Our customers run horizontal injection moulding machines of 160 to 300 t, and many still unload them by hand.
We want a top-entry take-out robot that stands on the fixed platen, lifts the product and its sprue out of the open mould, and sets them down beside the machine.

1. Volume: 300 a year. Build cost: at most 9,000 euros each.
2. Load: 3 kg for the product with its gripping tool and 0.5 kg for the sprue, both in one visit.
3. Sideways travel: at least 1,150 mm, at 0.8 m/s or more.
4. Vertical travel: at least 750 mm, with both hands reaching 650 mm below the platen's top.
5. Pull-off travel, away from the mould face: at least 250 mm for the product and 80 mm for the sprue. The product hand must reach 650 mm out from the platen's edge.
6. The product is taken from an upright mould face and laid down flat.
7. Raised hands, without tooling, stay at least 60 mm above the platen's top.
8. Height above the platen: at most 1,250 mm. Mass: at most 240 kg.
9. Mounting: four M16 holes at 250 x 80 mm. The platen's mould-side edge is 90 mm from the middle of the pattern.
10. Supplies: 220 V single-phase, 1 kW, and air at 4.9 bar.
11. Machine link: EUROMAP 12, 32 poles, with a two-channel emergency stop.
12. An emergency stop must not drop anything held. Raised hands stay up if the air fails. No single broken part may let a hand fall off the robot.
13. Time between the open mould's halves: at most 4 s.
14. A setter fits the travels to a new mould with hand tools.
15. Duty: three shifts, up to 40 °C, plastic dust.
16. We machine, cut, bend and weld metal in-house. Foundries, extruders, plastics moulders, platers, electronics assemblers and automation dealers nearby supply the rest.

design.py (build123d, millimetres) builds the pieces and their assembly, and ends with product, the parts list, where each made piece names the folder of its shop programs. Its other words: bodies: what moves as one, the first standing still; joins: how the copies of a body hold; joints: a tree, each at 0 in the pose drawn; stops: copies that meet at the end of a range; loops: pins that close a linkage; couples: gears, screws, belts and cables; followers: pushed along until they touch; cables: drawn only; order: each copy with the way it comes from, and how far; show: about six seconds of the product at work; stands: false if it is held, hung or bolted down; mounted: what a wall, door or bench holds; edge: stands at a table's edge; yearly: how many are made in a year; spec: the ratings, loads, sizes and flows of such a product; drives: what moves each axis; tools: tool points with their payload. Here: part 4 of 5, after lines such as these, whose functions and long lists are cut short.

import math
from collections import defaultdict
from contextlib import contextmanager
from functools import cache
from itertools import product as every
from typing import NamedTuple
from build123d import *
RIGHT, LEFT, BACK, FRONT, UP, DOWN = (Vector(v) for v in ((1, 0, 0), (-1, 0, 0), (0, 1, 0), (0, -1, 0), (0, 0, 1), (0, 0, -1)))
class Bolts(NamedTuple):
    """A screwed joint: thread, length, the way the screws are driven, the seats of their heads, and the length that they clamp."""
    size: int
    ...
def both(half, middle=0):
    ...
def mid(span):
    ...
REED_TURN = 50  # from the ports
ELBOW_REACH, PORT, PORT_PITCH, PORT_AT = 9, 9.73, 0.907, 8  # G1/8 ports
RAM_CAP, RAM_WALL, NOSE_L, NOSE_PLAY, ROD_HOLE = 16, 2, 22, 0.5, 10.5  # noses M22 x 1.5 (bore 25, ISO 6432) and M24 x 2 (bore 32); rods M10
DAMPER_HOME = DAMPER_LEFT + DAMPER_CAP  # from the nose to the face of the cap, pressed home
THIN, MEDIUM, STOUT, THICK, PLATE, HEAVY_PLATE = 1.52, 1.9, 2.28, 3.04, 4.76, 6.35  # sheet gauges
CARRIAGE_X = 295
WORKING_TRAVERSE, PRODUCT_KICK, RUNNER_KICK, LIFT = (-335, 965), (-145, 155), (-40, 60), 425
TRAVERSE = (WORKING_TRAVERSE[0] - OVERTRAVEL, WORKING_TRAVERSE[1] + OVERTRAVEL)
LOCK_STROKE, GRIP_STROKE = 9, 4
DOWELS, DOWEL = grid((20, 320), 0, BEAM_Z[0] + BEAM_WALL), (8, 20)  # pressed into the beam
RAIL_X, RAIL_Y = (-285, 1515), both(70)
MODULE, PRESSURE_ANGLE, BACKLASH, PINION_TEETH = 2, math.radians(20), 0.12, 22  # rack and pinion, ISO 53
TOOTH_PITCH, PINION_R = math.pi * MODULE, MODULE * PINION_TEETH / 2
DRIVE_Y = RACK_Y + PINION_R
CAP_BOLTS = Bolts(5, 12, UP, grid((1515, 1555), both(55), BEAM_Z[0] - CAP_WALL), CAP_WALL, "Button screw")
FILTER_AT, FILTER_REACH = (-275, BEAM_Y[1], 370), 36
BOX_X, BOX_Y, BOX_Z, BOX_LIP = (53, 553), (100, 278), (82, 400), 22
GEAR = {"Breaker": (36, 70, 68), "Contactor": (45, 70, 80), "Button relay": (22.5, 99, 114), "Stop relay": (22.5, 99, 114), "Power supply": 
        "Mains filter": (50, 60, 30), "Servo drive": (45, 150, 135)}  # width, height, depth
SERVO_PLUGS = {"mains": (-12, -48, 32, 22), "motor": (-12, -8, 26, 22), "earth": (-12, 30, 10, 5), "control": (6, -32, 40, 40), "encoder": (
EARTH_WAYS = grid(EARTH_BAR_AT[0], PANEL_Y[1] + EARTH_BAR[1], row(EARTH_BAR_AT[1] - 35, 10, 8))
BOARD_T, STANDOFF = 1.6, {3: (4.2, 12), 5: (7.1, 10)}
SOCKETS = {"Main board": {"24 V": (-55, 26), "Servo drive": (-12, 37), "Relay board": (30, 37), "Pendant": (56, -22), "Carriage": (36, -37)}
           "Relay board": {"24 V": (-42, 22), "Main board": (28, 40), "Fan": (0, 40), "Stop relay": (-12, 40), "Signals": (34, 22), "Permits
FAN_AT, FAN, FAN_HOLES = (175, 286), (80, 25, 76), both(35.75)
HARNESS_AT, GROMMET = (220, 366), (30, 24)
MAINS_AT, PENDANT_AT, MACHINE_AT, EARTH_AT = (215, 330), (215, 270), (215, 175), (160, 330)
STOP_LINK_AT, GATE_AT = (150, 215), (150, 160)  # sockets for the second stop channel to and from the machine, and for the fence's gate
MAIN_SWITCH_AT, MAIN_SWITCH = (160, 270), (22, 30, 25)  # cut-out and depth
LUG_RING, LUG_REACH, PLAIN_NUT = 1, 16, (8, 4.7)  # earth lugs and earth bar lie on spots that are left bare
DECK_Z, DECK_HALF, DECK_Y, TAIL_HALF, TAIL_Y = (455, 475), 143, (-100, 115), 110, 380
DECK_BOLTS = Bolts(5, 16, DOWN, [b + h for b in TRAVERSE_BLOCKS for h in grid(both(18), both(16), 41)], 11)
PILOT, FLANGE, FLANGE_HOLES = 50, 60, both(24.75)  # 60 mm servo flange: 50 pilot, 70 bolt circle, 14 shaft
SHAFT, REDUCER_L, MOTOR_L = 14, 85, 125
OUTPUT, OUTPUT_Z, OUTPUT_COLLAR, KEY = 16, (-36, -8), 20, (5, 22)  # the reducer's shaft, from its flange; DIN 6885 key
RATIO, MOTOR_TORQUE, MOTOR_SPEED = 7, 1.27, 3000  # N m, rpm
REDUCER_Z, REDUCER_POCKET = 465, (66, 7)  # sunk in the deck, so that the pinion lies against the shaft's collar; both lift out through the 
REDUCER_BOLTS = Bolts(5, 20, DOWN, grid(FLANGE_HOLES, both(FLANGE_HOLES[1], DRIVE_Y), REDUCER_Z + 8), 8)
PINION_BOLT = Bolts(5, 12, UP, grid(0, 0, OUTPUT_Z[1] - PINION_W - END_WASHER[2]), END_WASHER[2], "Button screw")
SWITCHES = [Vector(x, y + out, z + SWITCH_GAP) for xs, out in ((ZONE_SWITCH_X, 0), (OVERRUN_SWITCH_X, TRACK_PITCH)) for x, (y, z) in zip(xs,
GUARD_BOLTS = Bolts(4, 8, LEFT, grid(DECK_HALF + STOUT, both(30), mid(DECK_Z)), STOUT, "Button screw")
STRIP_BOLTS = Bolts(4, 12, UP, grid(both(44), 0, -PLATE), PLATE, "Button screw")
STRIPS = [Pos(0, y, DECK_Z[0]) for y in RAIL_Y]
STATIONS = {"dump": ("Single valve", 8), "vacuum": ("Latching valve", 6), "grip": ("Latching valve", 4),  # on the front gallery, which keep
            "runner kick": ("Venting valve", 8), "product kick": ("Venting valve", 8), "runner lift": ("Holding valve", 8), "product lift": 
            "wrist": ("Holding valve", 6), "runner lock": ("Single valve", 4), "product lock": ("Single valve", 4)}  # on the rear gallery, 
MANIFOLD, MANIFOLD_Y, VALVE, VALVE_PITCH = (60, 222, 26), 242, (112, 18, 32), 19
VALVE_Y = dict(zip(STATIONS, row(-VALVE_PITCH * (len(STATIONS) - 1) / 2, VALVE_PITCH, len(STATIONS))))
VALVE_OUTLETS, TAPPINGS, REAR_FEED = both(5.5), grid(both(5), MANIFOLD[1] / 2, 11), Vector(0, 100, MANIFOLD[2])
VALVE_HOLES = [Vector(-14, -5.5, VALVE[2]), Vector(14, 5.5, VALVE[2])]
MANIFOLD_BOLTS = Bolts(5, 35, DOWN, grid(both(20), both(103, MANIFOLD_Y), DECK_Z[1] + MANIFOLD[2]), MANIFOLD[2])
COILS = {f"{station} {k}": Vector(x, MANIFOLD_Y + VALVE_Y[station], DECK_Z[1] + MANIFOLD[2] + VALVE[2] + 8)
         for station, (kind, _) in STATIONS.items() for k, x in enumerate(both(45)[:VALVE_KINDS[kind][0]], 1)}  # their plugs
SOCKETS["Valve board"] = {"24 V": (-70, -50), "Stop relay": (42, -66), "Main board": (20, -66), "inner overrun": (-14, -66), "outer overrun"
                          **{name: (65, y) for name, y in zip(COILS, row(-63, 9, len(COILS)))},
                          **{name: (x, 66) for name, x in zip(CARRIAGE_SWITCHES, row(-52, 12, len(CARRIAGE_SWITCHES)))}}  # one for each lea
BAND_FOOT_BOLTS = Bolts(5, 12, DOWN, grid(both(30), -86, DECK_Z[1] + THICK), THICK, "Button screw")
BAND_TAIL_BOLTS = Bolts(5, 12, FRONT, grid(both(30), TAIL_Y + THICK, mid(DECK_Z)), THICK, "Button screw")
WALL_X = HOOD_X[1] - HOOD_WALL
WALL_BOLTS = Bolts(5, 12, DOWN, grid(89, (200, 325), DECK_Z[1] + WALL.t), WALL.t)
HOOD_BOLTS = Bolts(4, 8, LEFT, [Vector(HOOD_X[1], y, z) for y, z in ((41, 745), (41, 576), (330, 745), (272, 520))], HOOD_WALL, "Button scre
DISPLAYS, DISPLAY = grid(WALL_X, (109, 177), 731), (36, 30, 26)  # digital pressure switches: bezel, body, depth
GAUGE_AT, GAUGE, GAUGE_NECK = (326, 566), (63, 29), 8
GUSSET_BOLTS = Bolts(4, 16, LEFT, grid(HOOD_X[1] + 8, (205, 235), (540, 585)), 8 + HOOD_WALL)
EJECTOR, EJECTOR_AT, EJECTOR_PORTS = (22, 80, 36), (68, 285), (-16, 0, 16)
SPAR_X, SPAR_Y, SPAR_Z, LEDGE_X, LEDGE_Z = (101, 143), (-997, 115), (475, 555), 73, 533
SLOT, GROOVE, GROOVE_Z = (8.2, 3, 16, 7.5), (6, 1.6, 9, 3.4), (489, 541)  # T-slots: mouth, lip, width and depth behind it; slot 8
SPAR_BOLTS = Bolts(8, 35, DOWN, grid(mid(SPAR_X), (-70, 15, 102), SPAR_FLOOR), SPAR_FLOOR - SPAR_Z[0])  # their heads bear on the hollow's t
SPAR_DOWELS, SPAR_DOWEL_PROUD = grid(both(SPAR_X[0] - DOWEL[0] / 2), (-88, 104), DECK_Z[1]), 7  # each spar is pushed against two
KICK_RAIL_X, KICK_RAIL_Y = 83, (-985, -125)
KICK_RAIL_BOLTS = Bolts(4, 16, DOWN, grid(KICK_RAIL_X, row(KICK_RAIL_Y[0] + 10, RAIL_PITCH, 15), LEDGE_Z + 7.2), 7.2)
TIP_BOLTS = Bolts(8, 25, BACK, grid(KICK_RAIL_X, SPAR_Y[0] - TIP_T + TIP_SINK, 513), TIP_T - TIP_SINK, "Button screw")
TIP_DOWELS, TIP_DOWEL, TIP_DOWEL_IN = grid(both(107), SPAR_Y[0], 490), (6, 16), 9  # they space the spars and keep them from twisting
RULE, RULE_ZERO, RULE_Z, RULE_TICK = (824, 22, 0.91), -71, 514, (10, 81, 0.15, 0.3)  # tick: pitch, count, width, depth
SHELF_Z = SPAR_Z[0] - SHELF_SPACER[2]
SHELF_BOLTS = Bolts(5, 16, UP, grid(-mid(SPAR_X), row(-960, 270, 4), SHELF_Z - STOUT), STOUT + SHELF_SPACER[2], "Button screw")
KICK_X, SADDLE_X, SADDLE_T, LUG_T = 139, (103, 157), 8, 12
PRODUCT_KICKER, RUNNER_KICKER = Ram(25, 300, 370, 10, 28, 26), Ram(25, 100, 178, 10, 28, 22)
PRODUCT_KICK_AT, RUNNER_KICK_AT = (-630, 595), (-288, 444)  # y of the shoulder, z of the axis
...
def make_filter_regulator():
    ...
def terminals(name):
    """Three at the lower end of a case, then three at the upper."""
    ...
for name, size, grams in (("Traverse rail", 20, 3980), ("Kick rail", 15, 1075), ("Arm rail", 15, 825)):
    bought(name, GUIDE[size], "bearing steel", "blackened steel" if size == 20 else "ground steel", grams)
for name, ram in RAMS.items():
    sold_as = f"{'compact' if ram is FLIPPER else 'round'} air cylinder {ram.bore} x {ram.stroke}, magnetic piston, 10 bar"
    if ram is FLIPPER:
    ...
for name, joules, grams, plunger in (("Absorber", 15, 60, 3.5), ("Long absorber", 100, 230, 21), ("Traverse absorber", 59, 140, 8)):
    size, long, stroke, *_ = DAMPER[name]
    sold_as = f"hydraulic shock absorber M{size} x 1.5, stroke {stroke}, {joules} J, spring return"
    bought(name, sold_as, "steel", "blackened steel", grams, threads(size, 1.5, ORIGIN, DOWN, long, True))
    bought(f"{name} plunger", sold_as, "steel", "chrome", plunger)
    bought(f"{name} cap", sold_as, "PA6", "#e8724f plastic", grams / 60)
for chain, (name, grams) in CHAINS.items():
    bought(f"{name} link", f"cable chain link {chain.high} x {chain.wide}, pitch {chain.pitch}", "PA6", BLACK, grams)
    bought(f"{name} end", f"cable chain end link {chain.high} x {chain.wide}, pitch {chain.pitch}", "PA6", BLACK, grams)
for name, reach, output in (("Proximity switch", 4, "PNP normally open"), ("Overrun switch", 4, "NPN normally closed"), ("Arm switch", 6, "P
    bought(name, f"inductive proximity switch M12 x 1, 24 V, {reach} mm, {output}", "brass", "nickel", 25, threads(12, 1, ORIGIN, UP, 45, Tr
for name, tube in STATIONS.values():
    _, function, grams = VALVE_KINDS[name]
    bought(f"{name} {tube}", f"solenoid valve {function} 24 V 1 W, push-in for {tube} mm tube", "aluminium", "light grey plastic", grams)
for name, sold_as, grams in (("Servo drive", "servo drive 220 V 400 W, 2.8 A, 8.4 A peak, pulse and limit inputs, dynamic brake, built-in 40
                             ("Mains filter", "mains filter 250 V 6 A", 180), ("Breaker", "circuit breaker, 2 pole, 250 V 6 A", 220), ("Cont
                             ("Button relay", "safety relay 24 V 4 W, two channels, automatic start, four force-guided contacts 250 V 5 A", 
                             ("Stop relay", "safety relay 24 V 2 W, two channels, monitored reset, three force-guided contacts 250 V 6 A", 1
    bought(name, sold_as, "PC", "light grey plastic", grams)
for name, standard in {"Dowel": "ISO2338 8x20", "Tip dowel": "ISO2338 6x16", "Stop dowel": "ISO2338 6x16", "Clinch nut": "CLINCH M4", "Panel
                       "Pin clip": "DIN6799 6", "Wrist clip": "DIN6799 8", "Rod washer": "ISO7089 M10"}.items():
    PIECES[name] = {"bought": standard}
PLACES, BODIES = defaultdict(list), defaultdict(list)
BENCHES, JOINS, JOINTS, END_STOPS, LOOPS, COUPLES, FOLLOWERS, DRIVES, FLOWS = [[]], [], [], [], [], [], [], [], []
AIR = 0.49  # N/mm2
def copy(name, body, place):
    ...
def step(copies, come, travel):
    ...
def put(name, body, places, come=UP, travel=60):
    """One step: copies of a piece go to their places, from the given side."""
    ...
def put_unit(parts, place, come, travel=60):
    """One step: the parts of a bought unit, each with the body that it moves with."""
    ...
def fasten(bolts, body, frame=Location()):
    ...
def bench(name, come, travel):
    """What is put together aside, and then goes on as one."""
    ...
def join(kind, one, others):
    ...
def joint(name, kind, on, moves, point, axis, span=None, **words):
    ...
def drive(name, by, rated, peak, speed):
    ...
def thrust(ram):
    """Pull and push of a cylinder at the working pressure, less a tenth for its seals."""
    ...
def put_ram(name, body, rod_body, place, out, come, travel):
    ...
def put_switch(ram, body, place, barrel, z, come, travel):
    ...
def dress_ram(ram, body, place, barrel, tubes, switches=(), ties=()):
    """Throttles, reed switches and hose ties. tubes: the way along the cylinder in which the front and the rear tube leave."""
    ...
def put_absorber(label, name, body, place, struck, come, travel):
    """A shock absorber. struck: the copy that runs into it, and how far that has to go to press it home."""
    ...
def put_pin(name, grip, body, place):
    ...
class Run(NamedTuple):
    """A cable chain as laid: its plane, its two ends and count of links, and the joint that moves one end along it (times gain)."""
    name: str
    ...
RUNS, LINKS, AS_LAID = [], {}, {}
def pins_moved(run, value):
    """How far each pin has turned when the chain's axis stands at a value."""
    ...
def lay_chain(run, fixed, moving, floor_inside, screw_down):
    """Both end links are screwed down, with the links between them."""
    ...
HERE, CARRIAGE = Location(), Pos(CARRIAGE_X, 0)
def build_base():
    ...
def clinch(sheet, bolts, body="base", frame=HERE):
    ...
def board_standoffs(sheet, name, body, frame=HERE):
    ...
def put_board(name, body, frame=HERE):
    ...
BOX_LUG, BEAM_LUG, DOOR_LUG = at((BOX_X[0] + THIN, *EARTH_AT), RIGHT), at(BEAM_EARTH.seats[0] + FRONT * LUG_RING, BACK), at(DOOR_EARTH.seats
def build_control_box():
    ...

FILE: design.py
def build_carriage():
    gearbox = CARRIAGE * Pos(0, DRIVE_Y, REDUCER_Z)
    with bench("carriage", UP, 60):
        deck, = put("Carriage deck", "carriage", CARRIAGE)
        join("press", deck, put("Dowel", "carriage", [CARRIAGE * Pos(p + UP * (SPAR_DOWEL_PROUD - DOWEL[1])) for p in SPAR_DOWELS], UP, 30))
        put("Guard strip", "carriage", [CARRIAGE * p for p in STRIPS], DOWN)
        fasten(carried(STRIP_BOLTS, *STRIPS), "carriage", CARRIAGE)
    fasten(DECK_BOLTS, "carriage", CARRIAGE)
    with bench("reducer", UP, 60):
        reducer = put_unit({"Reducer": "carriage", "Reducer output": "pinion", "Reducer input": "servo rotor"}, gearbox, UP)
        put("Key", "pinion", gearbox * Pos(0, 0, mid(OUTPUT_Z)), RIGHT, 8)
        pinion, = put("Pinion", "pinion", gearbox * Pos(0, 0, OUTPUT_Z[1]), DOWN)
        put("End washer", "pinion", gearbox * Pos(PINION_BOLT.seats[0]), DOWN)
        fasten(PINION_BOLT, "pinion", gearbox)
    fasten(REDUCER_BOLTS, "carriage", CARRIAGE)
    for bolts, shift in ((GUARD_BOLTS, 0), (leftward(GUARD_BOLTS), -2 * DECK_HALF - STOUT)):
        put("End guard", "carriage", CARRIAGE * Pos(shift, 0), -bolts.way)
        fasten(bolts, "carriage", CARRIAGE)
    motor = put_unit({"Servo motor": "carriage", "Servo rotor": "servo rotor", "Encoder": "carriage"}, gearbox * Pos(0, 0, REDUCER_L) * Rot(0, 0, 45), UP)
    fasten(Bolts(5, 16, DOWN, [p + UP * (REDUCER_L + 8) for p in MOTOR_HOLES], 8), "carriage", gearbox)
    joint("traverse", "slide", "base", "carriage", (CARRIAGE_X, 0, DECK_Z[0]), RIGHT, TRAVERSE)
    joint("pinion", "hinge", "carriage", "pinion", gearbox.position, UP)
    joint("servo rotor", "hinge", "carriage", "servo rotor", gearbox.position + UP * REDUCER_L, UP)
    COUPLES.append({"follows": "pinion", "drive": "traverse", "between": [pinion, "Rack-1"], "ratio": -math.degrees(1 / PINION_R)})
    COUPLES.append({"follows": "servo rotor", "drive": "pinion", "ratio": RATIO, "between": reducer[:0:-1], "unit": True})
    pull = MOTOR_TORQUE * RATIO * 0.9 / PINION_R * 1000
    drive("traverse", motor[:2], pull, 2 * pull, round(MOTOR_SPEED / 60 / RATIO * PINION_TEETH * TOOTH_PITCH))
    for name, spots in (("Proximity switch", SWITCHES[:2]), ("Overrun switch", SWITCHES[2:])):
        put(name, "carriage", [CARRIAGE * Pos(p) for p in spots])
    put("Lock nut M12", "carriage", [CARRIAGE * Pos(p.X, p.Y, DECK_Z[1]) for p in SWITCHES])
    manifold = CARRIAGE * Pos(0, MANIFOLD_Y, DECK_Z[1])
    put("Manifold", "carriage", manifold)
    fasten(MANIFOLD_BOLTS, "carriage", CARRIAGE)
    valves = [manifold * Pos(0, y, MANIFOLD[2]) for y in VALVE_Y.values()]
    for (name, tube), place in zip(STATIONS.values(), valves):
        put(f"{name} {tube}", "carriage", place)
    fasten(carried(Bolts(3, 40, DOWN, VALVE_HOLES, VALVE[2]), *valves), "carriage")
    put("Ejector", "carriage", CARRIAGE * Pos(*EJECTOR_AT, DECK_Z[1]))
    fasten(EJECTOR_BOLTS, "carriage", CARRIAGE)


def slot_nuts(*joints):
    """The nuts of one slot. They slide in from the frame's tip, the farthest first."""
    way = joints[0].way
    for p in sorted((p + way * (bolts.grip + SLOT[1]) for bolts in joints for p in bolts.seats), key=lambda p: -p.Y):
        put("Slot nut", "carriage", CARRIAGE * at(p, -way, BACK), FRONT, p.Y - SPAR_Y[0] + 20)


KICK_STOPS = [Pos(mid(SPAR_X), y, SPAR_Z[0]) for y in KICK_STOP_Y]

def build_frame():
    for name, side, dowel in (("Right spar", lambda bolts: bolts, TIP_DOWELS[1]), ("Left spar", leftward, TIP_DOWELS[0])):
        spar, = put(name, "carriage", CARRIAGE)
        fasten(side(SPAR_BOLTS), "carriage", CARRIAGE)
        join("press", spar, put("Tip dowel", "carriage", CARRIAGE * at(dowel + BACK * TIP_DOWEL_IN, FRONT), FRONT, 20))
        put("Kick rail", "carriage", CARRIAGE * at((side(KICK_RAIL_BOLTS).seats[0].X, mid(KICK_RAIL_Y), LEDGE_Z), UP, BACK))
        fasten(side(KICK_RAIL_BOLTS), "carriage", CARRIAGE)
    rule_middle = RULE_ZERO - RULE_TICK[0] * (RULE_TICK[1] // 2)
    join("glue", "Right spar-1", put("Rule", "carriage", CARRIAGE * at((SPAR_X[1], rule_middle, RULE_Z), RIGHT), RIGHT))
    slot_nuts(SHELF_BOLTS)
    slot_nuts(PRODUCT_SADDLE_BOLTS, carried(BRACKET_BOLTS, BRACKETS[0]))
    slot_nuts(carried(BRACKET_BOLTS, BRACKETS[1]))
    slot_nuts(RUNNER_SADDLE_BOLTS, carried(KICK_STOP_BOLTS, *KICK_STOPS))
    put("Shelf spacer", "carriage", [CARRIAGE * Pos(p.X, p.Y, SHELF_Z) for p in SHELF_BOLTS.seats], DOWN, 20)
    with bench("shelf", DOWN, 30):
        shelf, = put("Chain shelf", "carriage", CARRIAGE)
        for bolts in SHELF_CHAIN_BOLTS.values():
            clinch(shelf, bolts, "carriage", CARRIAGE)
    fasten(SHELF_BOLTS, "carriage", CARRIAGE)
    for arm in (RUNNER, PRODUCT):
        for y in sorted((arm.point((0, v, 0)).Y for v in KICK_BLOCK_Y[arm.hand]), reverse=True):
            put("Guide block 15", f"{arm.name} slide", [CARRIAGE * at((x, y, LEDGE_Z), UP, BACK) for x in both(KICK_RAIL_X)], FRONT, y - SPAR_Y[0] + 40)


class Arm(NamedTuple):
    """Turns an arm's own coordinates into the robot's; hand is -1 for the mirrored arm."""
    name: str
    hand: int
    y: float

    def way(self, v):
        return Vector(v.X, v.Y * self.hand, v.Z)

    def point(self, p):
        return self.way(Vector(p)) + Vector(CARRIAGE_X + ARM_X, self.y)

    def at(self, origin=(0, 0, 0), z=UP, x=None):
        return at(self.point(origin), self.way(z), x and self.way(x))

    def piece(self, name):
        return name if self.hand > 0 else f"Runner {name.lower()}"

    def fasten(self, bolts, link, frame=HERE):
        bolts = carried(bolts, frame)
        return fasten(bolts._replace(way=self.way(bolts.way), seats=[self.point(p) for p in bolts.seats]), f"{self.name} {link}")


PRODUCT, RUNNER = Arm("product", 1, PRODUCT_Y), Arm("runner", -1, RUNNER_Y)


def build_arm(arm):
    slide, middle, inner, lift = (f"{arm.name} {link}" for link in ("slide", "middle", "inner", "lift"))
    datum, either = arm.at(), arm.at(x=RIGHT * arm.hand)  # pieces that are alike left and right serve both arms, turned round
    front, back, ram = arm.way(FRONT), arm.way(BACK), LIFTER[arm.hand]
    way_in = UP if arm.hand > 0 else [UP * 20, back * 30, UP * 300]  # the runner's wider cylinder seat goes down between its two guide blocks
    with bench(f"{arm.name} arm", way_in, 320):
        put("Inner member", inner, either)
        put("Arm rail", inner, arm.at((0, INNER_Y[0], INNER_RAIL_Z), FRONT, UP), front)
        arm.fasten(INNER_RAIL_BOLTS, "inner")
        put("Take off block", inner, arm.at((0, 0, CLAMP_Z[1]), UP * arm.hand), RIGHT)
        arm.fasten(TAKE_OFF_BOLTS, "inner")
        with bench(f"{arm.name} buffer", UP, 60):  # two-part polyurethane adhesive on primed faces; a blow only presses the bond
            yoke, = put("Buffer yoke", inner, either)
            buffer, = put("Drop buffer", inner, either * Pos(0, 0, BUFFER_Z[0]), DOWN, 100)
            join("glue", yoke, [buffer])
        arm.fasten(YOKE_BOLTS, "inner")
        arm.fasten(leftward(YOKE_BOLTS), "inner")
        for z in INNER_BLOCK_Z[::-1]:
            put("Guide block 15", middle, arm.at((0, INNER_Y[0], z), FRONT, UP), DOWN, 230)
        with bench(f"{arm.name} middle member", front, 60):
            join("press", *put("Middle member", middle, either), put("Stop dowel", middle, arm.at(STOP_DOWEL_AT + FRONT * TIP_DOWEL_IN, BACK), back, 20))
            stop, = put("Drop stop", middle, either, back, 20)
            arm.fasten(DROP_STOP_BOLTS, "middle")
        arm.fasten(INNER_BLOCK_BOLTS, "middle")
        put("Arm rail", middle, arm.at((0, MID_Y[0], MID_RAIL_Z), FRONT, UP), front)
        arm.fasten(MID_RAIL_BOLTS, "middle")
        for z in LIFT_BLOCK_Z[::-1]:
            put("Guide block 15", slide, arm.at((0, MID_Y[0], z), FRONT, UP), DOWN, 230)
        put(arm.piece("Cheek"), slide, datum, front)
        arm.fasten(LIFT_BLOCK_BOLTS, "slide")
        put(f"{arm.name.title()} slide", slide, datum, UP, 520)
        arm.fasten(CHEEK_BOLTS, "slide")
        post, = put(arm.piece("Belt post"), slide, datum, DOWN)
        arm.fasten(POST_BOLTS, "slide")
        put("Lock hanger", slide, arm.at((0, HANGER_Y, 0)), LEFT)
        arm.fasten(HANGER_BOLTS, "slide", Pos(0, HANGER_Y))
        put_absorber(f"{arm.name} down absorber", "Long absorber", slide, arm.at((*DOWN_DAMPER_AT, STRIKER_Z - LIFT - DAMPER_HOME)), (f"Depth stopper-{len(PLACES['Depth stopper']) + 1}", LIFT), UP, 120)
        put("Lock nut M20", slide, arm.at((*DOWN_DAMPER_AT, SLIDE_Z[1])), UP, 120)
        place = arm.at((*LIFTER_AT, SEAT_Z[1]), DOWN, FRONT)
        barrel, caps, rod = put_ram(f"{arm.name.title()} lift", slide, middle, place, 0, UP, 230)
        put_switch(ram, slide, place, barrel, LIFT_SWITCHES[0], DOWN, 140)
        put(arm.piece("Cylinder seat"), slide, datum, DOWN, 100)
        arm.fasten(SEAT_BOLTS, "slide")
        put(f"Lock nut M{ram.nose}", slide, arm.at((*LIFTER_AT, SEAT_Z[0]), DOWN, FRONT), DOWN, 80)
        put_absorber(f"{arm.name} up absorber", "Absorber", slide, arm.at((*UP_DAMPER_AT, FOOT_Z[1] + DAMPER_HOME), DOWN), (arm.piece("Foot plate") + "-1", 0), DOWN, 50)
        put("Lock nut M14", slide, arm.at((*UP_DAMPER_AT, SEAT_Z[0]), DOWN, FRONT), DOWN)
        dress_ram(ram, slide, place, barrel, (DOWN, UP), LIFT_SWITCHES[1:], (-190, -300, -400))
        FLOWS.append({"of": "air", "bar": 10 * AIR, "bore": 2.5, "in": (place * Pos(ram_ports(ram)[0] + Vector(ELBOW_REACH, 0, -15))).position, "out": (place * Pos(ram.bore / 2 - 3.5, 0, -RAM_CAP - 10)).position})
        put("Lock nut M10", middle, arm.at((*LIFTER_AT, FOOT_Z[1])), DOWN)
        put(arm.piece("Foot plate"), middle, datum, DOWN)
        arm.fasten(FOOT_BOLTS, "middle")
        put("Lock nut M10", middle, arm.at((*LIFTER_AT, FOOT_Z[0]), DOWN), DOWN)
        put("Depth stopper", middle, either, front)
        arm.fasten(STOPPER_BOLTS, "middle")
        put(arm.piece("Head plate"), middle, datum)
        arm.fasten(HEAD_BOLTS, "middle")
        wheels = []
        for end, z, way, bolts in zip(("lower", "upper"), PULLEY_Z, (UP, DOWN), (FORK_BOLTS, TIGHTEN_BOLTS)):
            centre, body = Vector(PULLEY_X, PULLEY_Y, z), f"{arm.name} {end} pulley"
            with bench(body, RIGHT, 60):
                put("Pulley fork", middle, arm.at(centre, way))
                wheels += step([copy("Arm pulley", body, arm.at(centre, BACK)), copy("Pulley race", middle, arm.at(centre + FRONT * RACE / 2, BACK))], way, 40)[:1]
                put_pin("Short pin", SHORT_PIN, middle, arm.at(centre + FRONT * FORK_W / 2, BACK))
            if bolts is TIGHTEN_BOLTS:  # the nuts draw the belt tight
                put("Nut M5", middle, [arm.at((p.X, p.Y, HEAD_Z[1])) for p in bolts.seats])
            arm.fasten(bolts, "middle")
            joint(body, "hinge", middle, body, arm.point(centre), BACK)
        belt, = put("Arm belt", middle, arm.at((PULLEY_X, PULLEY_Y, PULLEY_Z[0])), "threaded")
        for name, plate, link, face, z in (("Clamp plate", THICK, "slide", POST_X[1], CLAMP_Z[0]), ("Toothed plate", TOOTHED_PLATE_T, "inner", TAKE_OFF_X[1], CLAMP_Z[1])):
            take_off, = put(name, f"{arm.name} {link}", arm.at((face + HTD5[1] + HTD5[2], PULLEY_Y, z)), RIGHT, 10)
            arm.fasten(clamp_bolts(face, z, plate), link)
        put(arm.piece("Belt cover"), middle, datum, UP, 700)
        arm.fasten(COVER_BOLTS, "middle")
        with bench(f"{arm.name} adapter", DOWN, 60):
            put("Arm adapter", inner, either)
            put("Lock ramp", inner, arm.at((0, RAMP_Y, 0)))
            arm.fasten(RAMP_BOLTS, "inner", Pos(0, RAMP_Y))
        arm.fasten(ADAPTER_BOLTS, "inner")
        for name, bolts, link, y in (("Chain tab", TAB_BOLTS, "inner", LIFT_CHAIN_Y), ("Chain perch", PERCH_BOLTS, "slide", PERCH_Y[arm.hand])):
            put(name, f"{arm.name} {link}", arm.at((0, y, 0)))
            arm.fasten(bolts, link, Pos(0, y))
        with bench(f"{arm.name} mast", UP, 60):
            mast = arm.at((0, LIFT_CHAIN_Y, 0))
            join("weld", *put("Mast foot", slide, mast), put("Chain mast", slide, mast))
        arm.fasten(MAST_BOLTS, "slide", Pos(0, LIFT_CHAIN_Y))
    arm.fasten(kick_block_bolts(arm.hand), "slide")
    put("Sensor box", slide, arm.at(SENSOR_BOX_AT, UP, RIGHT * arm.hand))
    arm.fasten(SENSOR_BOX_BOLTS, "slide", Pos(SENSOR_BOX_AT))
    spot = (HANGER_Y + ARM_SWITCH_AT[1], ARM_SWITCH_AT[2])
    put("Arm switch", slide, arm.at((ARM_SWITCH_AT[0], *spot), LEFT), LEFT)
    put("Lock nut M12", slide, arm.at((HANGER_X[0], *spot), LEFT), LEFT)
    place, lock = arm.at((HANGER_X[0], HANGER_Y, LOCK_Z), RIGHT, UP), f"{arm.name} lock"
    drive(lock, put_unit({"Lock cylinder": slide, "Lock pin": lock}, place, LEFT), 80, 80, 100)  # air draws the pin back; its spring shoots it with 20 N
    arm.fasten(LOCK_BOLTS, "slide", Pos(0, HANGER_Y))
    joint(lock, "slide", slide, lock, place.position, RIGHT, [0, LOCK_STROKE])
    # The cylinder moves the middle member 425, and the belt moves the inner one as far again: 850 at the tool.
    joint(lift, "slide", slide, middle, arm.point((0, MID_Y[0], mid(LIFT_BLOCK_Z))), DOWN, [0, LIFT])
    joint(f"{arm.name} telescope", "slide", middle, inner, arm.point((0, INNER_Y[0], mid(INNER_BLOCK_Z))), DOWN, [0, DROP])
    END_STOPS.append({"joint": f"{arm.name} telescope", "at": DROP, "between": [buffer, stop]})
    drive(lift, [caps, rod], *thrust(ram), 750)
    COUPLES.append({"follows": f"{arm.name} lower pulley", "drive": lift, "between": [wheels[0], post], "belt": belt})
    COUPLES.append({"follows": f"{arm.name} upper pulley", "drive": f"{arm.name} lower pulley", "between": wheels[::-1], "belt": belt})
    COUPLES.append({"follows": f"{arm.name} telescope", "drive": f"{arm.name} lower pulley", "between": [take_off, wheels[0]], "belt": belt})


def build_kicks():
    # Runner arm: the cylinder hangs under the right spar, and pushes the outrigger toward the carriage.
    (y, z), body = RUNNER_KICK_AT, "runner slide"
    place = CARRIAGE * at((KICK_X, y, z), BACK, DOWN)
    near, far = (RUNNER.point((0, p[1], 0)).Y for p in (OUTRIGGER.line[-1], OUTRIGGER.line[0]))
    pushes, pulls = (CARRIAGE * at((KICK_X, near - OUTRIGGER.t + along, z), way) for along, way in ((0, FRONT), (ROD_SPACER[2], BACK)))
    with bench("runner kick", RIGHT, 100):
        put("Outrigger", body, RUNNER.at())
        for end, face, lug, way, travel in (("out", KICK_STOP_Y[0] + LUG_T, far, FRONT, RUNNER_KICK[0]), ("in", KICK_STOP_Y[1], near, BACK, RUNNER_KICK[1])):
            spot = lambda y: (CARRIAGE_X + ARM_X + RUNNER_DAMPER_AT[0], y, RUNNER_DAMPER_AT[1])
            put_absorber(f"runner {end} absorber", "Absorber", body, at(spot(face - travel - way.Y * DAMPER_HOME), way), (f"Kick stop-{1 + (travel > 0)}", travel), way, 70)
            put("Lock nut M14", body, at(spot(lug), way), way)
            put("Lock nut M14", body, at(spot(lug - way.Y * OUTRIGGER.t), -way), -way)
        with bench("runner cylinder", FRONT, 40):
            put("Runner saddle", "carriage", CARRIAGE)
            barrel, ends, rod = put_ram("Runner kick", "carriage", body, place, -RUNNER_KICK[0], FRONT, 110)
            put("Lock nut M22", "carriage", CARRIAGE * at((KICK_X, y + LUG_T, z), BACK), BACK, 90)
            put("Lock nut M10", body, pushes * Pos(0, 0, ROD_WASHER[2]), BACK)
            put("Rod washer", body, pushes, BACK)
            put("Rod spacer", body, pushes * Pos(0, 0, -ROD_SPACER[2]), BACK)
        put("Rod washer", body, pulls, BACK)
        put("Lock nut M10", body, pulls * Pos(0, 0, ROD_WASHER[2]), BACK)
    RUNNER.fasten(OUTRIGGER_BOLTS, "slide")
    fasten(RUNNER_SADDLE_BOLTS, "carriage", CARRIAGE)
    dress_ram(RUNNER_KICKER, "carriage", place, barrel, (BACK, UP), KICK_SWITCHES[-1], (-60, -115))
    put("Kick stop", "carriage", [CARRIAGE * p for p in KICK_STOPS], DOWN)
    fasten(carried(KICK_STOP_BOLTS, *KICK_STOPS), "carriage", CARRIAGE)
    joint("runner kick", "slide", "carriage", body, (CARRIAGE_X, RUNNER_Y, LEDGE_Z), BACK, RUNNER_KICK)
    drive("runner kick", [ends, rod], *thrust(RUNNER_KICKER), 500)
    # Product arm: the cylinder lies on the right spar, and pushes the lug toward the tip.
    (y, z), body = PRODUCT_KICK_AT, "product slide"
    place, lug = CARRIAGE * at((KICK_X, y, z), FRONT, UP), PRODUCT_Y + SLIDE_FRONT[1]
    dogs = put("Kick dog", body, [PRODUCT.at() * p for p in DOGS])
    PRODUCT.fasten(carried(DOG_BOLTS, *DOGS), "slide")
    put("Product saddle", "carriage", CARRIAGE)
    fasten(PRODUCT_SADDLE_BOLTS, "carriage", CARRIAGE)
    for end, bracket, dog, travel in zip(("in", "out"), (CARRIAGE * p for p in BRACKETS), dogs, PRODUCT_KICK):
        behind = bracket.y_axis.direction
        with bench(f"product {end} stop", UP, 60):
            put("Absorber bracket", "carriage", bracket)
            put_absorber(f"product {end} absorber", "Absorber", "carriage", bracket * at(BRACKET_DAMPER_AT, FRONT), (dog, travel), behind, 70)
            put("Lock nut M14", "carriage", bracket * at((BRACKET_DAMPER_AT[0], LUG_T, BRACKET_DAMPER_AT[2]), BACK), behind, 50)
        fasten(BRACKET_BOLTS, "carriage", bracket)
    barrel, ends, rod = put_ram("Product kick", "carriage", body, place, -PRODUCT_KICK[0], BACK, 210)
    put("Lock nut M22", "carriage", place * Pos(0, 0, LUG_T), FRONT, 200)
    dress_ram(PRODUCT_KICKER, "carriage", place, barrel, (DOWN, DOWN), KICK_SWITCHES[1], (-105, -195))
    put("Lock nut M10", body, CARRIAGE * at((KICK_X, lug, z), BACK), FRONT)
    put("Kick lug", body, PRODUCT.at(), FRONT)
    PRODUCT.fasten(KICK_LUG_BOLTS, "slide")
    put("Lock nut M10", body, CARRIAGE * at((KICK_X, lug - LUG_T, z), FRONT), FRONT)
    put("Tip plate", "carriage", CARRIAGE, FRONT)
    fasten(TIP_BOLTS._replace(seats=TIP_BOLTS.seats + leftward(TIP_BOLTS).seats), "carriage", CARRIAGE)
    joint("product kick", "slide", "carriage", body, (CARRIAGE_X, PRODUCT_Y, LEDGE_Z), FRONT, PRODUCT_KICK)
    drive("product kick", [ends, rod], *thrust(PRODUCT_KICKER), 500)


PIVOT = PRODUCT.at((0, *WRIST_AT))
FLIPPER_PLACE = PRODUCT.at((0, FLIPPER_AT[0], FLIPPER_AT[1] - EYE[2] - FLIPPER.length), DOWN, RIGHT)


def build_wrist():
    inner, datum, crank, eye = "product inner", PRODUCT.at(), PIVOT * Pos(0, *CRANK), PRODUCT.at((0, *FLIPPER_AT))
    put("Wrist column", inner, datum, FRONT)
    PRODUCT.fasten(COLUMN_BOLTS, "inner")
    with bench("flip", BACK, 70):
        barrel, caps, rod = put_ram("Wrist", "wrist cylinder", "wrist rod", FLIPPER_PLACE, FLIPPER.stroke, UP, 60)
        put("Swivel eye", "wrist cylinder", FLIPPER_PLACE)
        fasten(EYE_BOLTS, "wrist cylinder", FLIPPER_PLACE)
        join("clamp", barrel, put("Groove switch", "wrist cylinder", [FLIPPER_PLACE * Pos(p) for p in FLIP_SWITCHES], LEFT, 10))
        dress_ram(FLIPPER, "wrist cylinder", FLIPPER_PLACE, barrel, (UP, UP))
        put("Lock nut M10", "wrist rod", crank * Pos(0, 0, ROD_EYE[3]), DOWN)
        put("Rod eye", "wrist rod", crank, DOWN)
        knuckle, = put("Knuckle", "tool", PIVOT, FRONT)
        for side in (LEFT, RIGHT):
            join("press", knuckle, put("Bush", "tool", PIVOT * at(side * FORK_W / 2, -side), side, 20))
        put_pin("Crank pin", SHORT_PIN, "tool", crank * at(RIGHT * FORK_W / 2, LEFT, FRONT))
    put_pin("Long pin", LONG_PIN, inner, PIVOT * at(RIGHT * COLUMN_W / 2, LEFT))
    put("Eye spacer", inner, [eye * at(side * (EYE[1] / 2 + 0.1), side) for side in (LEFT, RIGHT)], BACK)
    put_pin("Long pin", LONG_PIN, inner, eye * at(LEFT * COLUMN_W / 2, RIGHT, FRONT))
    put("Tool plate", "tool", PIVOT * TOOL_FACE, FRONT)
    fasten(TOOL_BOLTS, "tool", PIVOT * TOOL_FACE)
    put("Union shelf", inner, datum, RIGHT)
    PRODUCT.fasten(UNION_SHELF_BOLTS, "inner")
    for p in UNIONS:
        put("Union", inner, PRODUCT.at(p, UP, BACK), UP, 20)
        put("Lock nut M12", inner, PRODUCT.at(p + DOWN * UNION_SHELF.t, DOWN, BACK), DOWN, 20)
    put("Vacuum filter", inner, PRODUCT.at((COLUMN_W / 2 + UNION_SHELF.t, UNIONS[0].Y, VACUUM_FILTER_Z)), RIGHT)
    PRODUCT.fasten(VACUUM_FILTER_BOLTS, "inner")
    put("Sensor junction", inner, PRODUCT.at(JUNCTION_AT), LEFT)
    PRODUCT.fasten(JUNCTION_BOLTS, "inner")
    joint("wrist", "hinge", inner, "tool", PIVOT.position, RIGHT, [0, 90])
    joint("wrist cylinder", "hinge", inner, "wrist cylinder", eye.position, RIGHT, [-0.5, 3])
    joint("wrist rod", "slide", "wrist cylinder", "wrist rod", FLIPPER_PLACE.position, UP, [0, FLIPPER.stroke])
    LOOPS.append({"between": ["wrist rod", "tool"], "at": crank.position, "axis": RIGHT})
    drive("wrist", [caps, rod], *(force * CRANK[0] / 1000 for force in thrust(FLIPPER)), 220)


GRIPPER_PLACE = RUNNER.at((0, GRIPPER_Y, STEM_Z[0]), UP, LEFT)


def build_gripper():
    inner = "runner inner"
    put("Gripper stem", inner, RUNNER.at(x=LEFT), FRONT)
    RUNNER.fasten(STEM_BOLTS, "inner")
    jaws = {f"jaw {k}": GRIPPER_PLACE * Rot(0, 0, 180 * k) * Pos(JAW_PIVOT[0], 0, JAW_PIVOT[1]) for k in (1, 2)}
    parts = step([copy("Gripper", inner, GRIPPER_PLACE), copy("Gripper piston", "grip piston", GRIPPER_PLACE), *(copy("Jaw", *jaw) for jaw in jaws.items())], FRONT, 60)
    RUNNER.fasten(GRIPPER_BOLTS, "inner")
    joint("grip", "slide", inner, "grip piston", GRIPPER_PLACE.position + DOWN * 30, DOWN, [0, GRIP_STROKE])
    for body, place in jaws.items():
        joint(body, "hinge", inner, body, place.position, -place.y_axis.direction, [0, 22])
        LOOPS.append({"type": "slot", "between": [body, "grip piston"], "at": GRIPPER_PLACE.position + UP * JAW_PIVOT[1], "axis": BACK, "along": RIGHT})
    drive("grip", parts[:2], 110, 135, 40)  # at the piston; air shuts the jaws and the spring opens them, and neither spring nor air way is drawn


def build_hood():
    """The band and the left half come off for service with no hose or cable undone."""
    walls = {}
    for name, side, way in (("Left wall", leftward, LEFT), ("Right wall", lambda bolts: bolts, RIGHT)):
        walls[way.X], = put(name, "carriage", CARRIAGE)
        fasten(side(WALL_BOLTS), "carriage", CARRIAGE)
        if way is LEFT:
            board_standoffs(walls[-1], "Valve board", "carriage", CARRIAGE)
            put_board("Valve board", "carriage", CARRIAGE)
    for name, spot in zip(("Air display", "Vacuum display"), DISPLAYS):
        join("snap", walls[1], put(name, "carriage", CARRIAGE * at(spot, RIGHT), RIGHT))
    for name, side, way in (("Left hood", leftward, LEFT), ("Right hood", lambda bolts: bolts, RIGHT)):
        put(name, "carriage", CARRIAGE, way, 110)
        fasten(side(HOOD_BOLTS), "carriage", CARRIAGE)
    put("Hood band", "carriage", CARRIAGE, UP, 370)
    fasten(BAND_FOOT_BOLTS, "carriage", CARRIAGE)
    fasten(BAND_TAIL_BOLTS, "carriage", CARRIAGE)
    put("Gauge", "carriage", CARRIAGE * at((WALL_X, *GAUGE_AT), RIGHT), RIGHT)
    put("Chain gusset", "carriage", CARRIAGE, RIGHT)
    fasten(GUSSET_BOLTS, "carriage", CARRIAGE)
    put("Nose cap", "base", HERE, RIGHT, 100)
    fasten(CAP_BOLTS, "base")

def build_chains():
    lay_chain(Run("traverse chain", BIG_CHAIN, Vector(0, TRAVERSE_CHAIN_Y), RIGHT, UP, TRAVERSE_RUN, "traverse", climbs=True), "base", "carriage", True,
              lambda: (fasten(TRAY_CHAIN_BOLTS, "base"), fasten(GUSSET_CHAIN_BOLTS, "carriage", CARRIAGE)))
    for arm in (PRODUCT, RUNNER):
        name, hand = arm.name, arm.hand
        lay_chain(Run(f"{name} kick chain", KICK_CHAIN, Vector(CARRIAGE_X + KICK_CHAIN_X, 0), FRONT, UP, KICK_RUN[hand], f"{name} kick", hand), "carriage", f"{name} slide", True,
                  lambda: (fasten(SHELF_CHAIN_BOLTS[hand], "carriage", CARRIAGE), arm.fasten(PERCH_CHAIN_BOLTS, "slide", Pos(0, PERCH_Y[hand]))))
        lay_chain(Run(f"{name} lift chain", LIFT_CHAIN, arm.point((0, LIFT_CHAIN_Y, 0)), UP, RIGHT, LIFT_RUN, f"{name} lift", -2), f"{name} slide", f"{name} inner", False,
                  lambda: (arm.fasten(MAST_CHAIN_BOLTS, "slide", Pos(0, LIFT_CHAIN_Y)), arm.fasten(TAB_CHAIN_BOLTS, "inner", Pos(0, LIFT_CHAIN_Y))))
    for axis in JOINTS:
        for run in RUNS:
            if run.follows != axis["name"] and not axis.get("limp"):
                after = axis.setdefault("after", {})
                after |= pins_moved(run, after.get(run.follows, 0))


build_base()
build_control_box()
build_carriage()
build_frame()
build_arm(RUNNER)
build_arm(PRODUCT)
build_kicks()
build_wrist()
build_gripper()
build_hood()
build_chains()

# Cables and hoses
CABLES = []
LEAD, JUMPER, BEND = 3, 4, 3.3  # diameters of a switch's lead and of the wires in the box; bend radius in diameters
FLEX_BEND = 5  # where a lead flexes at every stroke
BLUE, RED, YELLOW, GREY, GREEN, RUBBER = "#2f86d0 plastic", "#d8402e plastic", "#e5c32e plastic", "grey plastic", "#59a83a plastic", "black rubber"


def lay(d, finish, *legs):
    """A cable. A leg is (body, corners), which are rounded, or (chain, to the side, inward), its place in every link."""
    through = []
    for name, *way in legs:
        if name in LINKS:
            through += [[body, (place * Pos(0, *way)).position, place.x_axis.direction] for body, place in LINKS[name]]
            continue
        corners = [Vector(p) for p in way[0]]
        runs = [b - a for a, b in zip(corners, corners[1:])]
        wanted = [0, *(BEND * d * math.tan(math.radians(a.get_angle(b)) / 2) for a, b in zip(runs, runs[1:])), 0]
        room = [min(1, (run.length - 1) / (a + b + 0.01)) for run, a, b in zip(runs, wanted, wanted[1:])]
        setback = [want * min(before, after) for want, before, after in zip(wanted, [1] + room, room + [1])]
        for k, run in enumerate(runs):
            heading = run.normalized()
            through += [[name, corners[k] + heading * setback[k], heading], [name, corners[k + 1] - heading * setback[k + 1], heading]]
    CABLES.append({"d": d, "finish": finish, "through": through})


def terminal(name, k):
    return [(GEAR_PLACES[name] * Pos(terminals(name)[k])).position]


def servo_plug(label):
    x, y, _, reach = SERVO_PLUGS[label]
    end = (GEAR_PLACES["Servo drive"] * Pos(x, y, GEAR["Servo drive"][2] + reach)).position
    return [end, end + LEFT * (68 - reach)]


def socket(board, label):
    return (BOARD_PLACES[board] * Pos(*SOCKETS[board][label], BOARD_T)).position


def on_carriage(*corners):
    return "carriage", [Vector(p) + RIGHT * CARRIAGE_X for p in corners]


def from_valve_board(label):
    start = socket("Valve board", label)
    return [start, start + RIGHT * 40]


def wire_box():
    def jumper(finish, level, start, end, d=JUMPER):
        """Both ends are corners from a terminal outward; between them the wire runs at a level over the panel."""
        lay(d, finish, ("base", [*start, *((p.X, level, p.Z) for p in (start[-1], end[-1]) if p.Y != level), *end[::-1]]))

    def from_wall(spot, reach, run=45):
        return [Vector(BOX_X[0] + x, *spot) for x in (reach, run)]

    main, relay = (lambda label: [socket("Main board", label)]), (lambda label: [socket("Relay board", label)])
    cord, pendant, machine = from_wall(MAINS_AT, 20, 50), from_wall(PENDANT_AT, 12), from_wall(MACHINE_AT, 14)
    stop_link, gate = from_wall(STOP_LINK_AT, 12, 35), from_wall(GATE_AT, 12, 35)
    live, switched = (from_wall((MAIN_SWITCH_AT[0], z), MAIN_SWITCH[2]) for z in both(8, MAIN_SWITCH_AT[1])[::-1])
    lay(9, RUBBER, ("base", from_wall(MAINS_AT, -70, 20)))
    for level, start, end in ((MAINS_AT[0], cord, live), (204, switched, terminal("Breaker", 4)), (240, terminal("Breaker", 1), terminal("Mains filter", 1)),
                              (236, terminal("Mains filter", 3), terminal("Contactor", 1)), (152, terminal("Mains filter", 5), terminal("Power supply", 2)), (258, terminal("Contactor", 5), servo_plug("mains"))):
        jumper(RUBBER, level, start, end)
    for level, start, end in ((170, terminal("Power supply", 0), main("24 V")), (155, terminal("Power supply", 1), relay("24 V")), (245, terminal("Power supply", 3), terminal("Button relay", 5))):
        jumper(RED, level, start, end)
    for level, start, end in ((245, pendant, terminal("Button relay", 3)), (250, pendant, terminal("Stop relay", 3)), (245, machine, terminal("Button relay", 0)), (250, machine, terminal("Stop relay", 0)),
                              (240, terminal("Button relay", 1), terminal("Stop relay", 1)), (254, terminal("Stop relay", 4), terminal("Contactor", 3)), (240, terminal("Stop relay", 2), relay("Stop relay")),
                              (235, stop_link, terminal("Button relay", 4)), (255, gate, terminal("Button relay", 2))):
        jumper(YELLOW, level, start, end)
    for level, start, end in ((262, main("Servo drive"), servo_plug("control")), (150, main("Relay board"), relay("Main board")), (PENDANT_AT[0], pendant, main("Pendant")),
                              (MACHINE_AT[0], machine, relay("Signals")), (MACHINE_AT[0], machine, relay("Permits"))):
        jumper(GREY, level, start, end)
    box, beam, door = ((place * Pos(LUG_REACH - 3, 0, 5)).position for place in (BOX_LUG, BEAM_LUG, DOOR_LUG))
    earthed = ((MACHINE_AT[0], machine), (232, terminal("Mains filter", 2)), (266, servo_plug("earth")), (270, terminal("Power supply", 5)), (204, [beam]), (210, [door]),
               (MAINS_AT[0], from_wall(MAINS_AT, 20, 40)), (box.Y, [box]))  # the door's lead has slack to tilt the door and undo its nut
    for way, (level, end) in zip(EARTH_WAYS, earthed):
        jumper(GREEN, level, [way], end, LEAD)
    hub = Vector(BOX_X[1] - THIN - FAN[1] + 2, *FAN_AT)
    for finish, y in zip((RED, RUBBER), both(2, hub.Y)):
        end = socket("Relay board", "Fan") + RIGHT * (y - hub.Y)
        jumper(finish, y, [Vector(x, y, z) for x, z in ((hub.X, hub.Z), (hub.X - 20, hub.Z), (hub.X - 20, 360), (end.X, 360))], [end], LEAD)


def wire_traverse():
    motor, aside = Vector(0, DRIVE_Y, REDUCER_Z + REDUCER_L), (RIGHT + BACK).normalized()
    (y, z), tray = HARNESS_AT, TRAVERSE_RUN[0][1]
    for d, finish, start, (u, v), lane, end in (
            (7, "#e07a22 plastic", servo_plug("motor"), (-5, -3), (-18, 0), [motor + aside * r + UP * 75 for r in (100, FLANGE / 2 + 12)]),
            (6, GREEN, servo_plug("encoder"), (-1, 6), (-10, 0), [motor + aside * r + UP * (MOTOR_L - 15) for r in (80, FLANGE / 2 + 10)]),
            (7, GREY, terminal("Power supply", 4), (5, -3), (-2, 0), from_valve_board("24 V")[::-1]),
            (5, GREY, [socket("Main board", "Carriage")], (0, -8), (6, -3), from_valve_board("Main board")[::-1]),
            (4, YELLOW, terminal("Stop relay", 5), (6, 5), (6, 3), from_valve_board("Stop relay")[::-1])):
        rise, side, top = start[-1], y + lane[0], TRAVERSE_RUN[1][1] - lane[1]
        lay(d, finish, ("base", [*start, (rise.X, 262, rise.Z), (rise.X, 262, z + v), (BOX_X[1] - 35, y + u, z + v), (600, y + u, z + v), (680, side, tray + lane[1]), (750, side, tray + lane[1])]),
            ("traverse chain", *lane), on_carriage((130, side, top), (70, side, top), *end))
    outlet, inlet = Vector(FILTER_AT) + Vector(26, FILTER_REACH), Vector(0, MANIFOLD_Y - MANIFOLD[1] / 2, DECK_Z[1] + 11)
    lay(10, BLUE, ("base", [outlet, outlet + RIGHT * 40, (20, y + 16, 408), (590, y + 16, 408), (700, y + 16, tray), (750, y + 16, tray)]), ("traverse chain", 16, 0),
        on_carriage((130, y + 16, TRAVERSE_RUN[1][1]), (20, y + 16, TRAVERSE_RUN[1][1]), (0, 94, TRAVERSE_RUN[1][1]), (0, 94, inlet.Z), inlet))


def from_valve(station, side, top):
    x, y = VALVE_OUTLETS[side > 0], MANIFOLD_Y + VALVE_Y[station]
    return [(x, y, DECK_Z[1] + MANIFOLD[2] + VALVE[2]), (x, y, top)]


def from_ejector(port, top):
    x, y = EJECTOR_AT[0], EJECTOR_AT[1] + EJECTOR_PORTS[port]
    return [(x, y, DECK_Z[1] + EJECTOR[2]), (x, y, top)]


def wire_hood():
    for label, plug in COILS.items():
        start = socket("Valve board", label)
        lay(LEAD, RUBBER, on_carriage(start, (plug.X - 15, start.Y, start.Z), plug + UP * 25, plug))
    for label, p in zip(("home", "outer zone", "inner overrun", "outer overrun"), SWITCHES):
        rise = [p + Vector(-30, 0, 165), p + UP * 80] if label == "outer zone" else [p + UP * 180]  # it leans away from the kicks' hoses
        lay(LEAD, RUBBER, on_carriage(*from_valve_board(label), *rise, p + UP * 53))
    feed = REAR_FEED + Vector(0, MANIFOLD_Y, DECK_Z[1])
    lay(8, BLUE, on_carriage(*from_valve("dump", 1, 615), (feed.X, feed.Y, 615), feed))
    tapping, second = (p + Vector(0, MANIFOLD_Y, DECK_Z[1]) for p in TAPPINGS)
    from_manifold = [tapping, tapping + BACK * 17, tapping + Vector(0, 17, 110)]
    for label, p, source in zip(("air", "vacuum"), DISPLAYS, (from_manifold, from_ejector(1, 690))):
        rear = p + LEFT * DISPLAY[2]
        lay(LEAD, RUBBER, on_carriage(*from_valve_board(label), rear + Vector(-30, 0, 8), rear + UP * 8))
        lay(4, BLUE, on_carriage(*source, rear + LEFT * 35, rear))
    lay(4, BLUE, on_carriage(second, second + BACK * 17, (second.X, second.Y + 17, GAUGE_AT[1]), (70, *GAUGE_AT), (WALL_X - 10, *GAUGE_AT)))
    lay(6, BLUE, on_carriage(*from_valve("vacuum", 1, 565), *from_ejector(2, 565)[::-1]))


def reed_lead(ram, place, z, way):
    """The last corners of a lead that meets a reed switch along the barrel, from its rear (-1) or its front (1)."""
    return [(place * Rot(0, 0, REED_TURN) * Pos(ram.bore / 2 + RAM_WALL + 3.5, 0, z + way * reach)).position for reach in (30, 11)]


def elbow_mouth(ram, place, port, way, *reaches):
    """Points in front of the throttle in a port, and its mouth."""
    return [(place * Pos(ram_ports(ram)[port] + RIGHT * ELBOW_REACH + way * (20 + reach))).position for reach in (*reaches, 0)]


def wire_kicks():
    def over_spar(x, z):
        return [(x, 110, 585), (x, 40, z), (x, -88, z), (x + 20, -115, z + 32), (x + 54, -140, z + 32), (x + 54, -195, z + 32)]

    def under_ledge(x, z, end):
        return [(x - 30, 110, 575), (x - 30, 40, z + 4), (x, -40, z), (x, end, z)]

    ram, place = PRODUCT_KICKER, at((KICK_X, *PRODUCT_KICK_AT), FRONT, UP)
    lay(8, BLUE, on_carriage(*from_valve("product kick", -1, 585), *over_spar(54, 545), (112, -300, 622), *elbow_mouth(ram, place, 0, DOWN, 230)))
    lay(8, BLUE, on_carriage(*from_valve("product kick", 1, 585), *over_spar(64, 545)[:-1], *elbow_mouth(ram, place, 1, DOWN, 45)))
    for label, z in zip(("product out", "product in"), KICK_SWITCHES[1]):
        end = reed_lead(ram, place, z, -1)
        lay(LEAD, RUBBER, on_carriage(*from_valve_board(label), *over_spar(68, 536), (118, -220, 610), end[0] + Vector(-7, 15, 3), *end))
    ram, place = RUNNER_KICKER, at((KICK_X, *RUNNER_KICK_AT), BACK, DOWN)
    front, rear = elbow_mouth(ram, place, 0, BACK, 31), elbow_mouth(ram, place, 1, UP, 122)
    lay(8, BLUE, on_carriage(*from_valve("runner kick", 1, 575), *under_ledge(front[0].X, 481, front[0].Y), *front))
    lay(8, BLUE, on_carriage(*from_valve("runner kick", -1, 575), *under_ledge(79, 481, rear[0].Y), (front[0].X, rear[0].Y, rear[0].Z), *rear))
    for label, z in zip(("runner in", "runner out"), KICK_SWITCHES[-1]):
        end = reed_lead(ram, place, z, 1 if z < -100 else -1)
        lay(LEAD, RUBBER, on_carriage(*from_valve_board(label), *under_ledge(82, 489, end[0].Y), (82, end[0].Y, end[0].Z - 8), *end))


def wire_arm(arm):
    hand, name, ram = arm.hand, arm.name, LIFTER[arm.hand]
    lifter = arm.at((*LIFTER_AT, SEAT_Z[1]), DOWN, FRONT)

    behind, rear = (88, 86) if hand > 0 else (-114, 72)  # how far the hoses swing out on slide and inner member; the arms pass each other at their nearest

    def on(link, *corners, end=()):
        return f"{name} {link}", [*map(arm.point, corners), *end]

    def to_slide(source, u, v, *corners, end=()):
        """Out of the hood's left side, along the shelf and through the kick chain; the product arm's lines pass beside the runner's chain."""
        x, y, z, top = KICK_CHAIN_X + u, 154 - u, KICK_CHAIN_Z[0] + v, KICK_CHAIN_Z[1] - v
        shelf = [(-154 + v / 1.6, -150, 496 + u), (-154 + v / 1.6, -480, 496 + u), (x, -570, z)] if hand > 0 else []
        last = LINKS[f"{name} kick chain"][-1][1].position.Y - arm.y
        return (on_carriage(*source, (-30, y, 590 + v), (-78, y, 520 + v), (x, y, 520 + v), (x, 30, z), *shelf, (x, 50 - KICK_RUN[hand][0][0], z)), (f"{name} kick chain", u, v),
                on("slide", (x - ARM_X, hand * (last + 25), top), (x - ARM_X, behind - hand * u / 4, top), *corners, end=end))

    def to_inner(u, v, x, z, *corners):
        """Through the lift chain, down inside the inner member, and out of its back."""
        y, lane = LIFT_CHAIN_Y + u, LIFT_RUN[1][1] - v
        return (f"{name} lift chain", -u * hand, v), on("inner", (lane, y, 1020), (lane, y, 900), (lane, 45, 700), (x, 45, 500), (x, 45, z), (x, rear, z), *corners)

    def to_mast(u, v):
        y, x = LIFT_CHAIN_Y + u, LIFT_RUN[0][1] + v
        return [(-75, behind, 640), (-75, y, 640), (-75, y, 578), (x, y, 578), (x, y, 600)]

    def plugged(plug):
        return [SENSOR_BOX_AT + plug + UP * rise for rise in (0, 28)]

    round_the_arm = [(-60, behind, 650), (-60, -118, 620)] if hand > 0 else []
    lift, lock = f"{name} lift", f"{name} lock"
    lay(8, BLUE, *to_slide(from_valve(lift, -1, 590), -14, -5, *round_the_arm, (LIFTER_AT[0], -118, 600), end=elbow_mouth(ram, lifter, 1, UP, 335)))
    lay(8, BLUE, *to_slide(from_valve(lift, 1, 590), -14, 5, *round_the_arm, (LIFTER_AT[0], -122, 602), (*HOSE_HOLE_AT, 602), (*HOSE_HOLE_AT, 545), end=elbow_mouth(ram, lifter, 0, DOWN, 25)))
    (x, y), down = LOCK_HOLE_AT, [(-80, behind, 625)]
    lay(4, BLUE, *to_slide(from_valve(lock, 1, 590), -6, 6, *down, (x, y + 3, 625), (x, y + 3, 420), (HANGER_X[0] - 16.5, HANGER_Y, 385), (HANGER_X[0] - 16.5, HANGER_Y, LOCK_Z + LOCK[0] / 2)))
    lay(6, RUBBER, *to_slide(from_valve_board(f"{name} arm"), 4, 6, (-75, behind, 640), *plugged(TRUNK_PLUG)[::-1]))
    lay(LEAD, RUBBER, on("slide", *plugged(SENSOR_PLUGS[1]), (x, y - 3, 637), (x, y - 3, 420), (HANGER_X[0] - 30, HANGER_Y, 385), (HANGER_X[0] - 30, HANGER_Y, LOCK_Z + LOCK[0] / 2)))
    tail = (ARM_SWITCH_AT[0] - 53, HANGER_Y + ARM_SWITCH_AT[1], ARM_SWITCH_AT[2])  # the arm switch shares the lock switch's plug
    lay(LEAD, RUBBER, on("slide", *plugged(SENSOR_PLUGS[1]), (x - 4.5, y, 637), (x - 4.5, y, 420), (tail[0] - 15, tail[1], 385), (tail[0] - 15, *tail[1:]), tail))
    for plug, z, way, level in zip(SENSOR_PLUGS[::2], LIFT_SWITCHES, (-1, 1), (595, 600)):
        turn, reed = reed_lead(ram, lifter, z, way)
        lay(LEAD, RUBBER, on("slide", *plugged(plug), (-60, -105, 620), (LIFTER_AT[0] + 10 * hand, -105, level), end=[Vector(turn.X, turn.Y, level), reed]))
    to_tool = on("slide", *plugged(SENSOR_PLUGS[3]), *to_mast(3.25, 3.5)[1:])
    z = HOSE_EXIT[1]
    if hand < 0:
        lay(4, BLUE, *to_slide(from_valve("grip", 1, 590), 2, -5, *to_mast(0, 0)), *to_inner(0, 0, 3, z, (10, 70, 300), (40, GRIPPER_Y, 250), (40, GRIPPER_Y, STEM_Z[0] - 12.5), (GRIPPER[0] / 2, GRIPPER_Y, STEM_Z[0] - 12.5)))
        lay(LEAD, RUBBER, to_tool, *to_inner(3.25, 3.5, -3, z, (4, 70, 300), (36, GRIPPER_Y, 240), (36, GRIPPER_Y, STEM_Z[0] - 28), (GRIPPER[0] / 2, GRIPPER_Y, STEM_Z[0] - 28)))
        return
    for k, (finish, source, union) in enumerate(zip((RUBBER, RED, YELLOW), (from_ejector(0, 590), from_valve("wrist", -1, 590), from_valve("wrist", 1, 590)), UNIONS), -1):
        lay(6, finish, *to_slide(source, 3 + 8 * k, -5, *to_mast(6.5 * k, 0)), *to_inner(6.5 * k, 0, 6.2 * k, z - 2, (union.X, rear, 340), (union.X, union.Y, 340), union + UP * 14))
    x, y, low = JUNCTION_AT[0] - JUNCTION[0] / 2, JUNCTION_AT[1], JUNCTION_AT[2] - JUNCTION[2] / 2
    lay(LEAD, RUBBER, to_tool, *to_inner(3.25, 3.5, 0, z + 5, (-35, 75, 300), (x - 24, y, 250), (x - 24, y, low - 14), (x, y, low - 14), (x, y, low)))
    for switch, spot in zip(FLIP_SWITCHES, JUNCTION_PLUGS):  # each lead arches out of the junction's top, and takes up the cylinder's swing in its arch
        plug, reed = arm.point(Vector(JUNCTION_AT) + spot), (FLIPPER_PLACE * Pos(switch)).position
        fall = reed + (LEFT + UP) * FLEX_BEND * LEAD
        rise = Vector(plug.X, plug.Y, fall.Z)
        half = (fall - rise) / 2
        CABLES.append({"d": LEAD, "finish": RUBBER, "through": [["product inner", plug, UP], ["product inner", rise, UP], ["wrist cylinder", rise + half + UP * half.length, half.normalized()],
                                                                ["wrist cylinder", fall, DOWN], ["wrist cylinder", reed, RIGHT]]})
    sucked = Vector(COLUMN_W / 2 + UNION_SHELF.t + VACUUM_FILTER[0] - 12, UNIONS[0].Y, VACUUM_FILTER_Z + VACUUM_FILTER[2] / 2 + 8)
    lay(6, RUBBER, on("inner", UNIONS[0] + DOWN * 16, UNIONS[0] + DOWN * 24, sucked + UP * 8, sucked))
    for finish, union, port in ((RED, UNIONS[1], 1), (YELLOW, UNIONS[2], 0)):
        corner, mouth = elbow_mouth(FLIPPER, FLIPPER_PLACE, port, UP, 24)
        lay(6, finish, on("inner", union + DOWN * 16, (union.X, union.Y, corner.Z), end=[corner, mouth]))
        CABLES[-1]["through"][-2:] = [["wrist cylinder", mouth, UP]]


wire_box()
wire_traverse()
wire_hood()
wire_kicks()
wire_arm(RUNNER)
wire_arm(PRODUCT)

# The work cycle: in over the mould, down, kick and grip, back, up, out while the wrist flips, set down, and home. Each air axis runs from stop to stop.
KICKED_BACK = {"product kick": PRODUCT_KICK[0], "runner kick": RUNNER_KICK[0]}
CYCLE = [(8, {"traverse": -CARRIAGE_X, **KICKED_BACK, "grip": GRIP_STROKE}),
         (11, {"product lift": LIFT, "runner lift": LIFT}),
         (11, {"product kick": PRODUCT_KICK[1], "runner kick": RUNNER_KICK[1]}),
         (2, {"grip": 0}),
         (11, KICKED_BACK),
         (11, {"product lift": 0, "runner lift": 0}),
         (23, {"traverse": WORKING_TRAVERSE[1], "wrist": 90}),
         (11, {"product lift": LIFT, "grip": GRIP_STROKE}),
         (11, {"product lift": 0, "grip": 0}),
         (18, {"traverse": 0, "wrist": 0})]
TICK = 1 / 12  # seconds


def work_cycle():
    """The cycle tick by tick, with every chain pin where the rolling chain has it."""
    pose, ticks = {name: 0 for _, goal in CYCLE for name in goal}, []
    pins = {pin: 0 for run in RUNS for pin in pins_moved(run, 0)}
    for count, goal in CYCLE:
        begin = dict(pose)
        for k in range(1, count + 1):
            share = (k / count) ** 2 * (3 - 2 * k / count)
            pose.update({name: begin[name] + (value - begin[name]) * share for name, value in goal.items()})
            move = {name: pose[name] for name in goal}
            for run in (run for run in RUNS if run.follows in goal):
                pins |= pins_moved(run, pose[run.follows])
            ticks.append({"move": move | pins, "seconds": TICK, "steady": True})
    return ticks


def from_the_base(joints, body="base"):
    return [j for own in joints if own["on"] == body for j in (own, *from_the_base(joints, own["moves"]))]


if __name__ == "__main__":
    assembly = Compound(children=[
        PLACES["Foot"][0] * make_foot(),  # Foot-1
        *[place * make_pedestal_side() for place in PLACES["Pedestal side"]],  # Pedestal side
        PLACES["Steep web"][0] * make_steep_web(),  # Steep web-1
        PLACES["Sloped web"][0] * make_sloped_web(),  # Sloped web-1
        PLACES["Pedestal top"][0] * make_pedestal_top(),  # Pedestal top-1
        PLACES["Beam"][0] * make_beam(),  # Beam-1
        *[place * make_rail_pad() for place in PLACES["Rail pad"]],  # Rail pad
        *[place * make_rack_pad() for place in PLACES["Rack pad"]],  # Rack pad
        PLACES["Beam end"][0] * make_beam_end(),  # Beam end-1
        *[place * make_dowel(*DOWEL) for place in PLACES["Dowel"]],  # Dowel
        *[place * make_screw(12, 25) for place in PLACES["Screw M12x25"]],  # Screw M12x25
        *[place * make_rail(20, RAIL_X[1] - RAIL_X[0]) for place in PLACES["Traverse rail"]],  # Traverse rail
        *[place * make_screw(5, 20) for place in PLACES["Screw M5x20"]],  # Screw M5x20
        *[place * make_block(20) for place in PLACES["Guide block 20"]],  # Guide block 20
        PLACES["Rack"][0] * make_rack(),  # Rack-1
        *[place * make_screw(4, 16) for place in PLACES["Screw M4x16"]],  # Screw M4x16
        *[place * make_screw(6, 30) for place in PLACES["Screw M6x30"]],  # Screw M6x30
        PLACES["Home flag"][0] * make_home_flag(),  # Home flag-1
        PLACES["Outer flag"][0] * make_outer_flag(),  # Outer flag-1
        *[place * make_button_screw(5, 10) for place in PLACES["Button screw M5x10"]],  # Button screw M5x10
        *[place * make_tray_arm() for place in PLACES["Tray arm"]],  # Tray arm
        *[place * make_button_screw(5, 12) for place in PLACES["Button screw M5x12"]],  # Button screw M5x12
        PLACES["Chain tray"][0] * make_chain_tray(),  # Chain tray-1
        *[place * make_clinch_nut() for place in PLACES["Clinch nut"]],  # Clinch nut
        *[place * make_button_screw(3, 6) for place in PLACES["Button screw M3x6"]],  # Button screw M3x6
        PLACES["Filter regulator"][0] * make_filter_regulator(),  # Filter regulator-1
        *[place * make_screw(5, 10) for place in PLACES["Screw M5x10"]],  # Screw M5x10
        *[place * make_end_stop() for place in PLACES["End stop"]],  # End stop
        *[place * make_damper("Traverse absorber") for place in PLACES["Traverse absorber"]],  # Traverse absorber
        *[place * make_plunger("Traverse absorber") for place in PLACES["Traverse absorber plunger"]],  # Traverse absorber plunger
        *[place * make_damper_cap("Traverse absorber") for place in PLACES["Traverse absorber cap"]],  # Traverse absorber cap
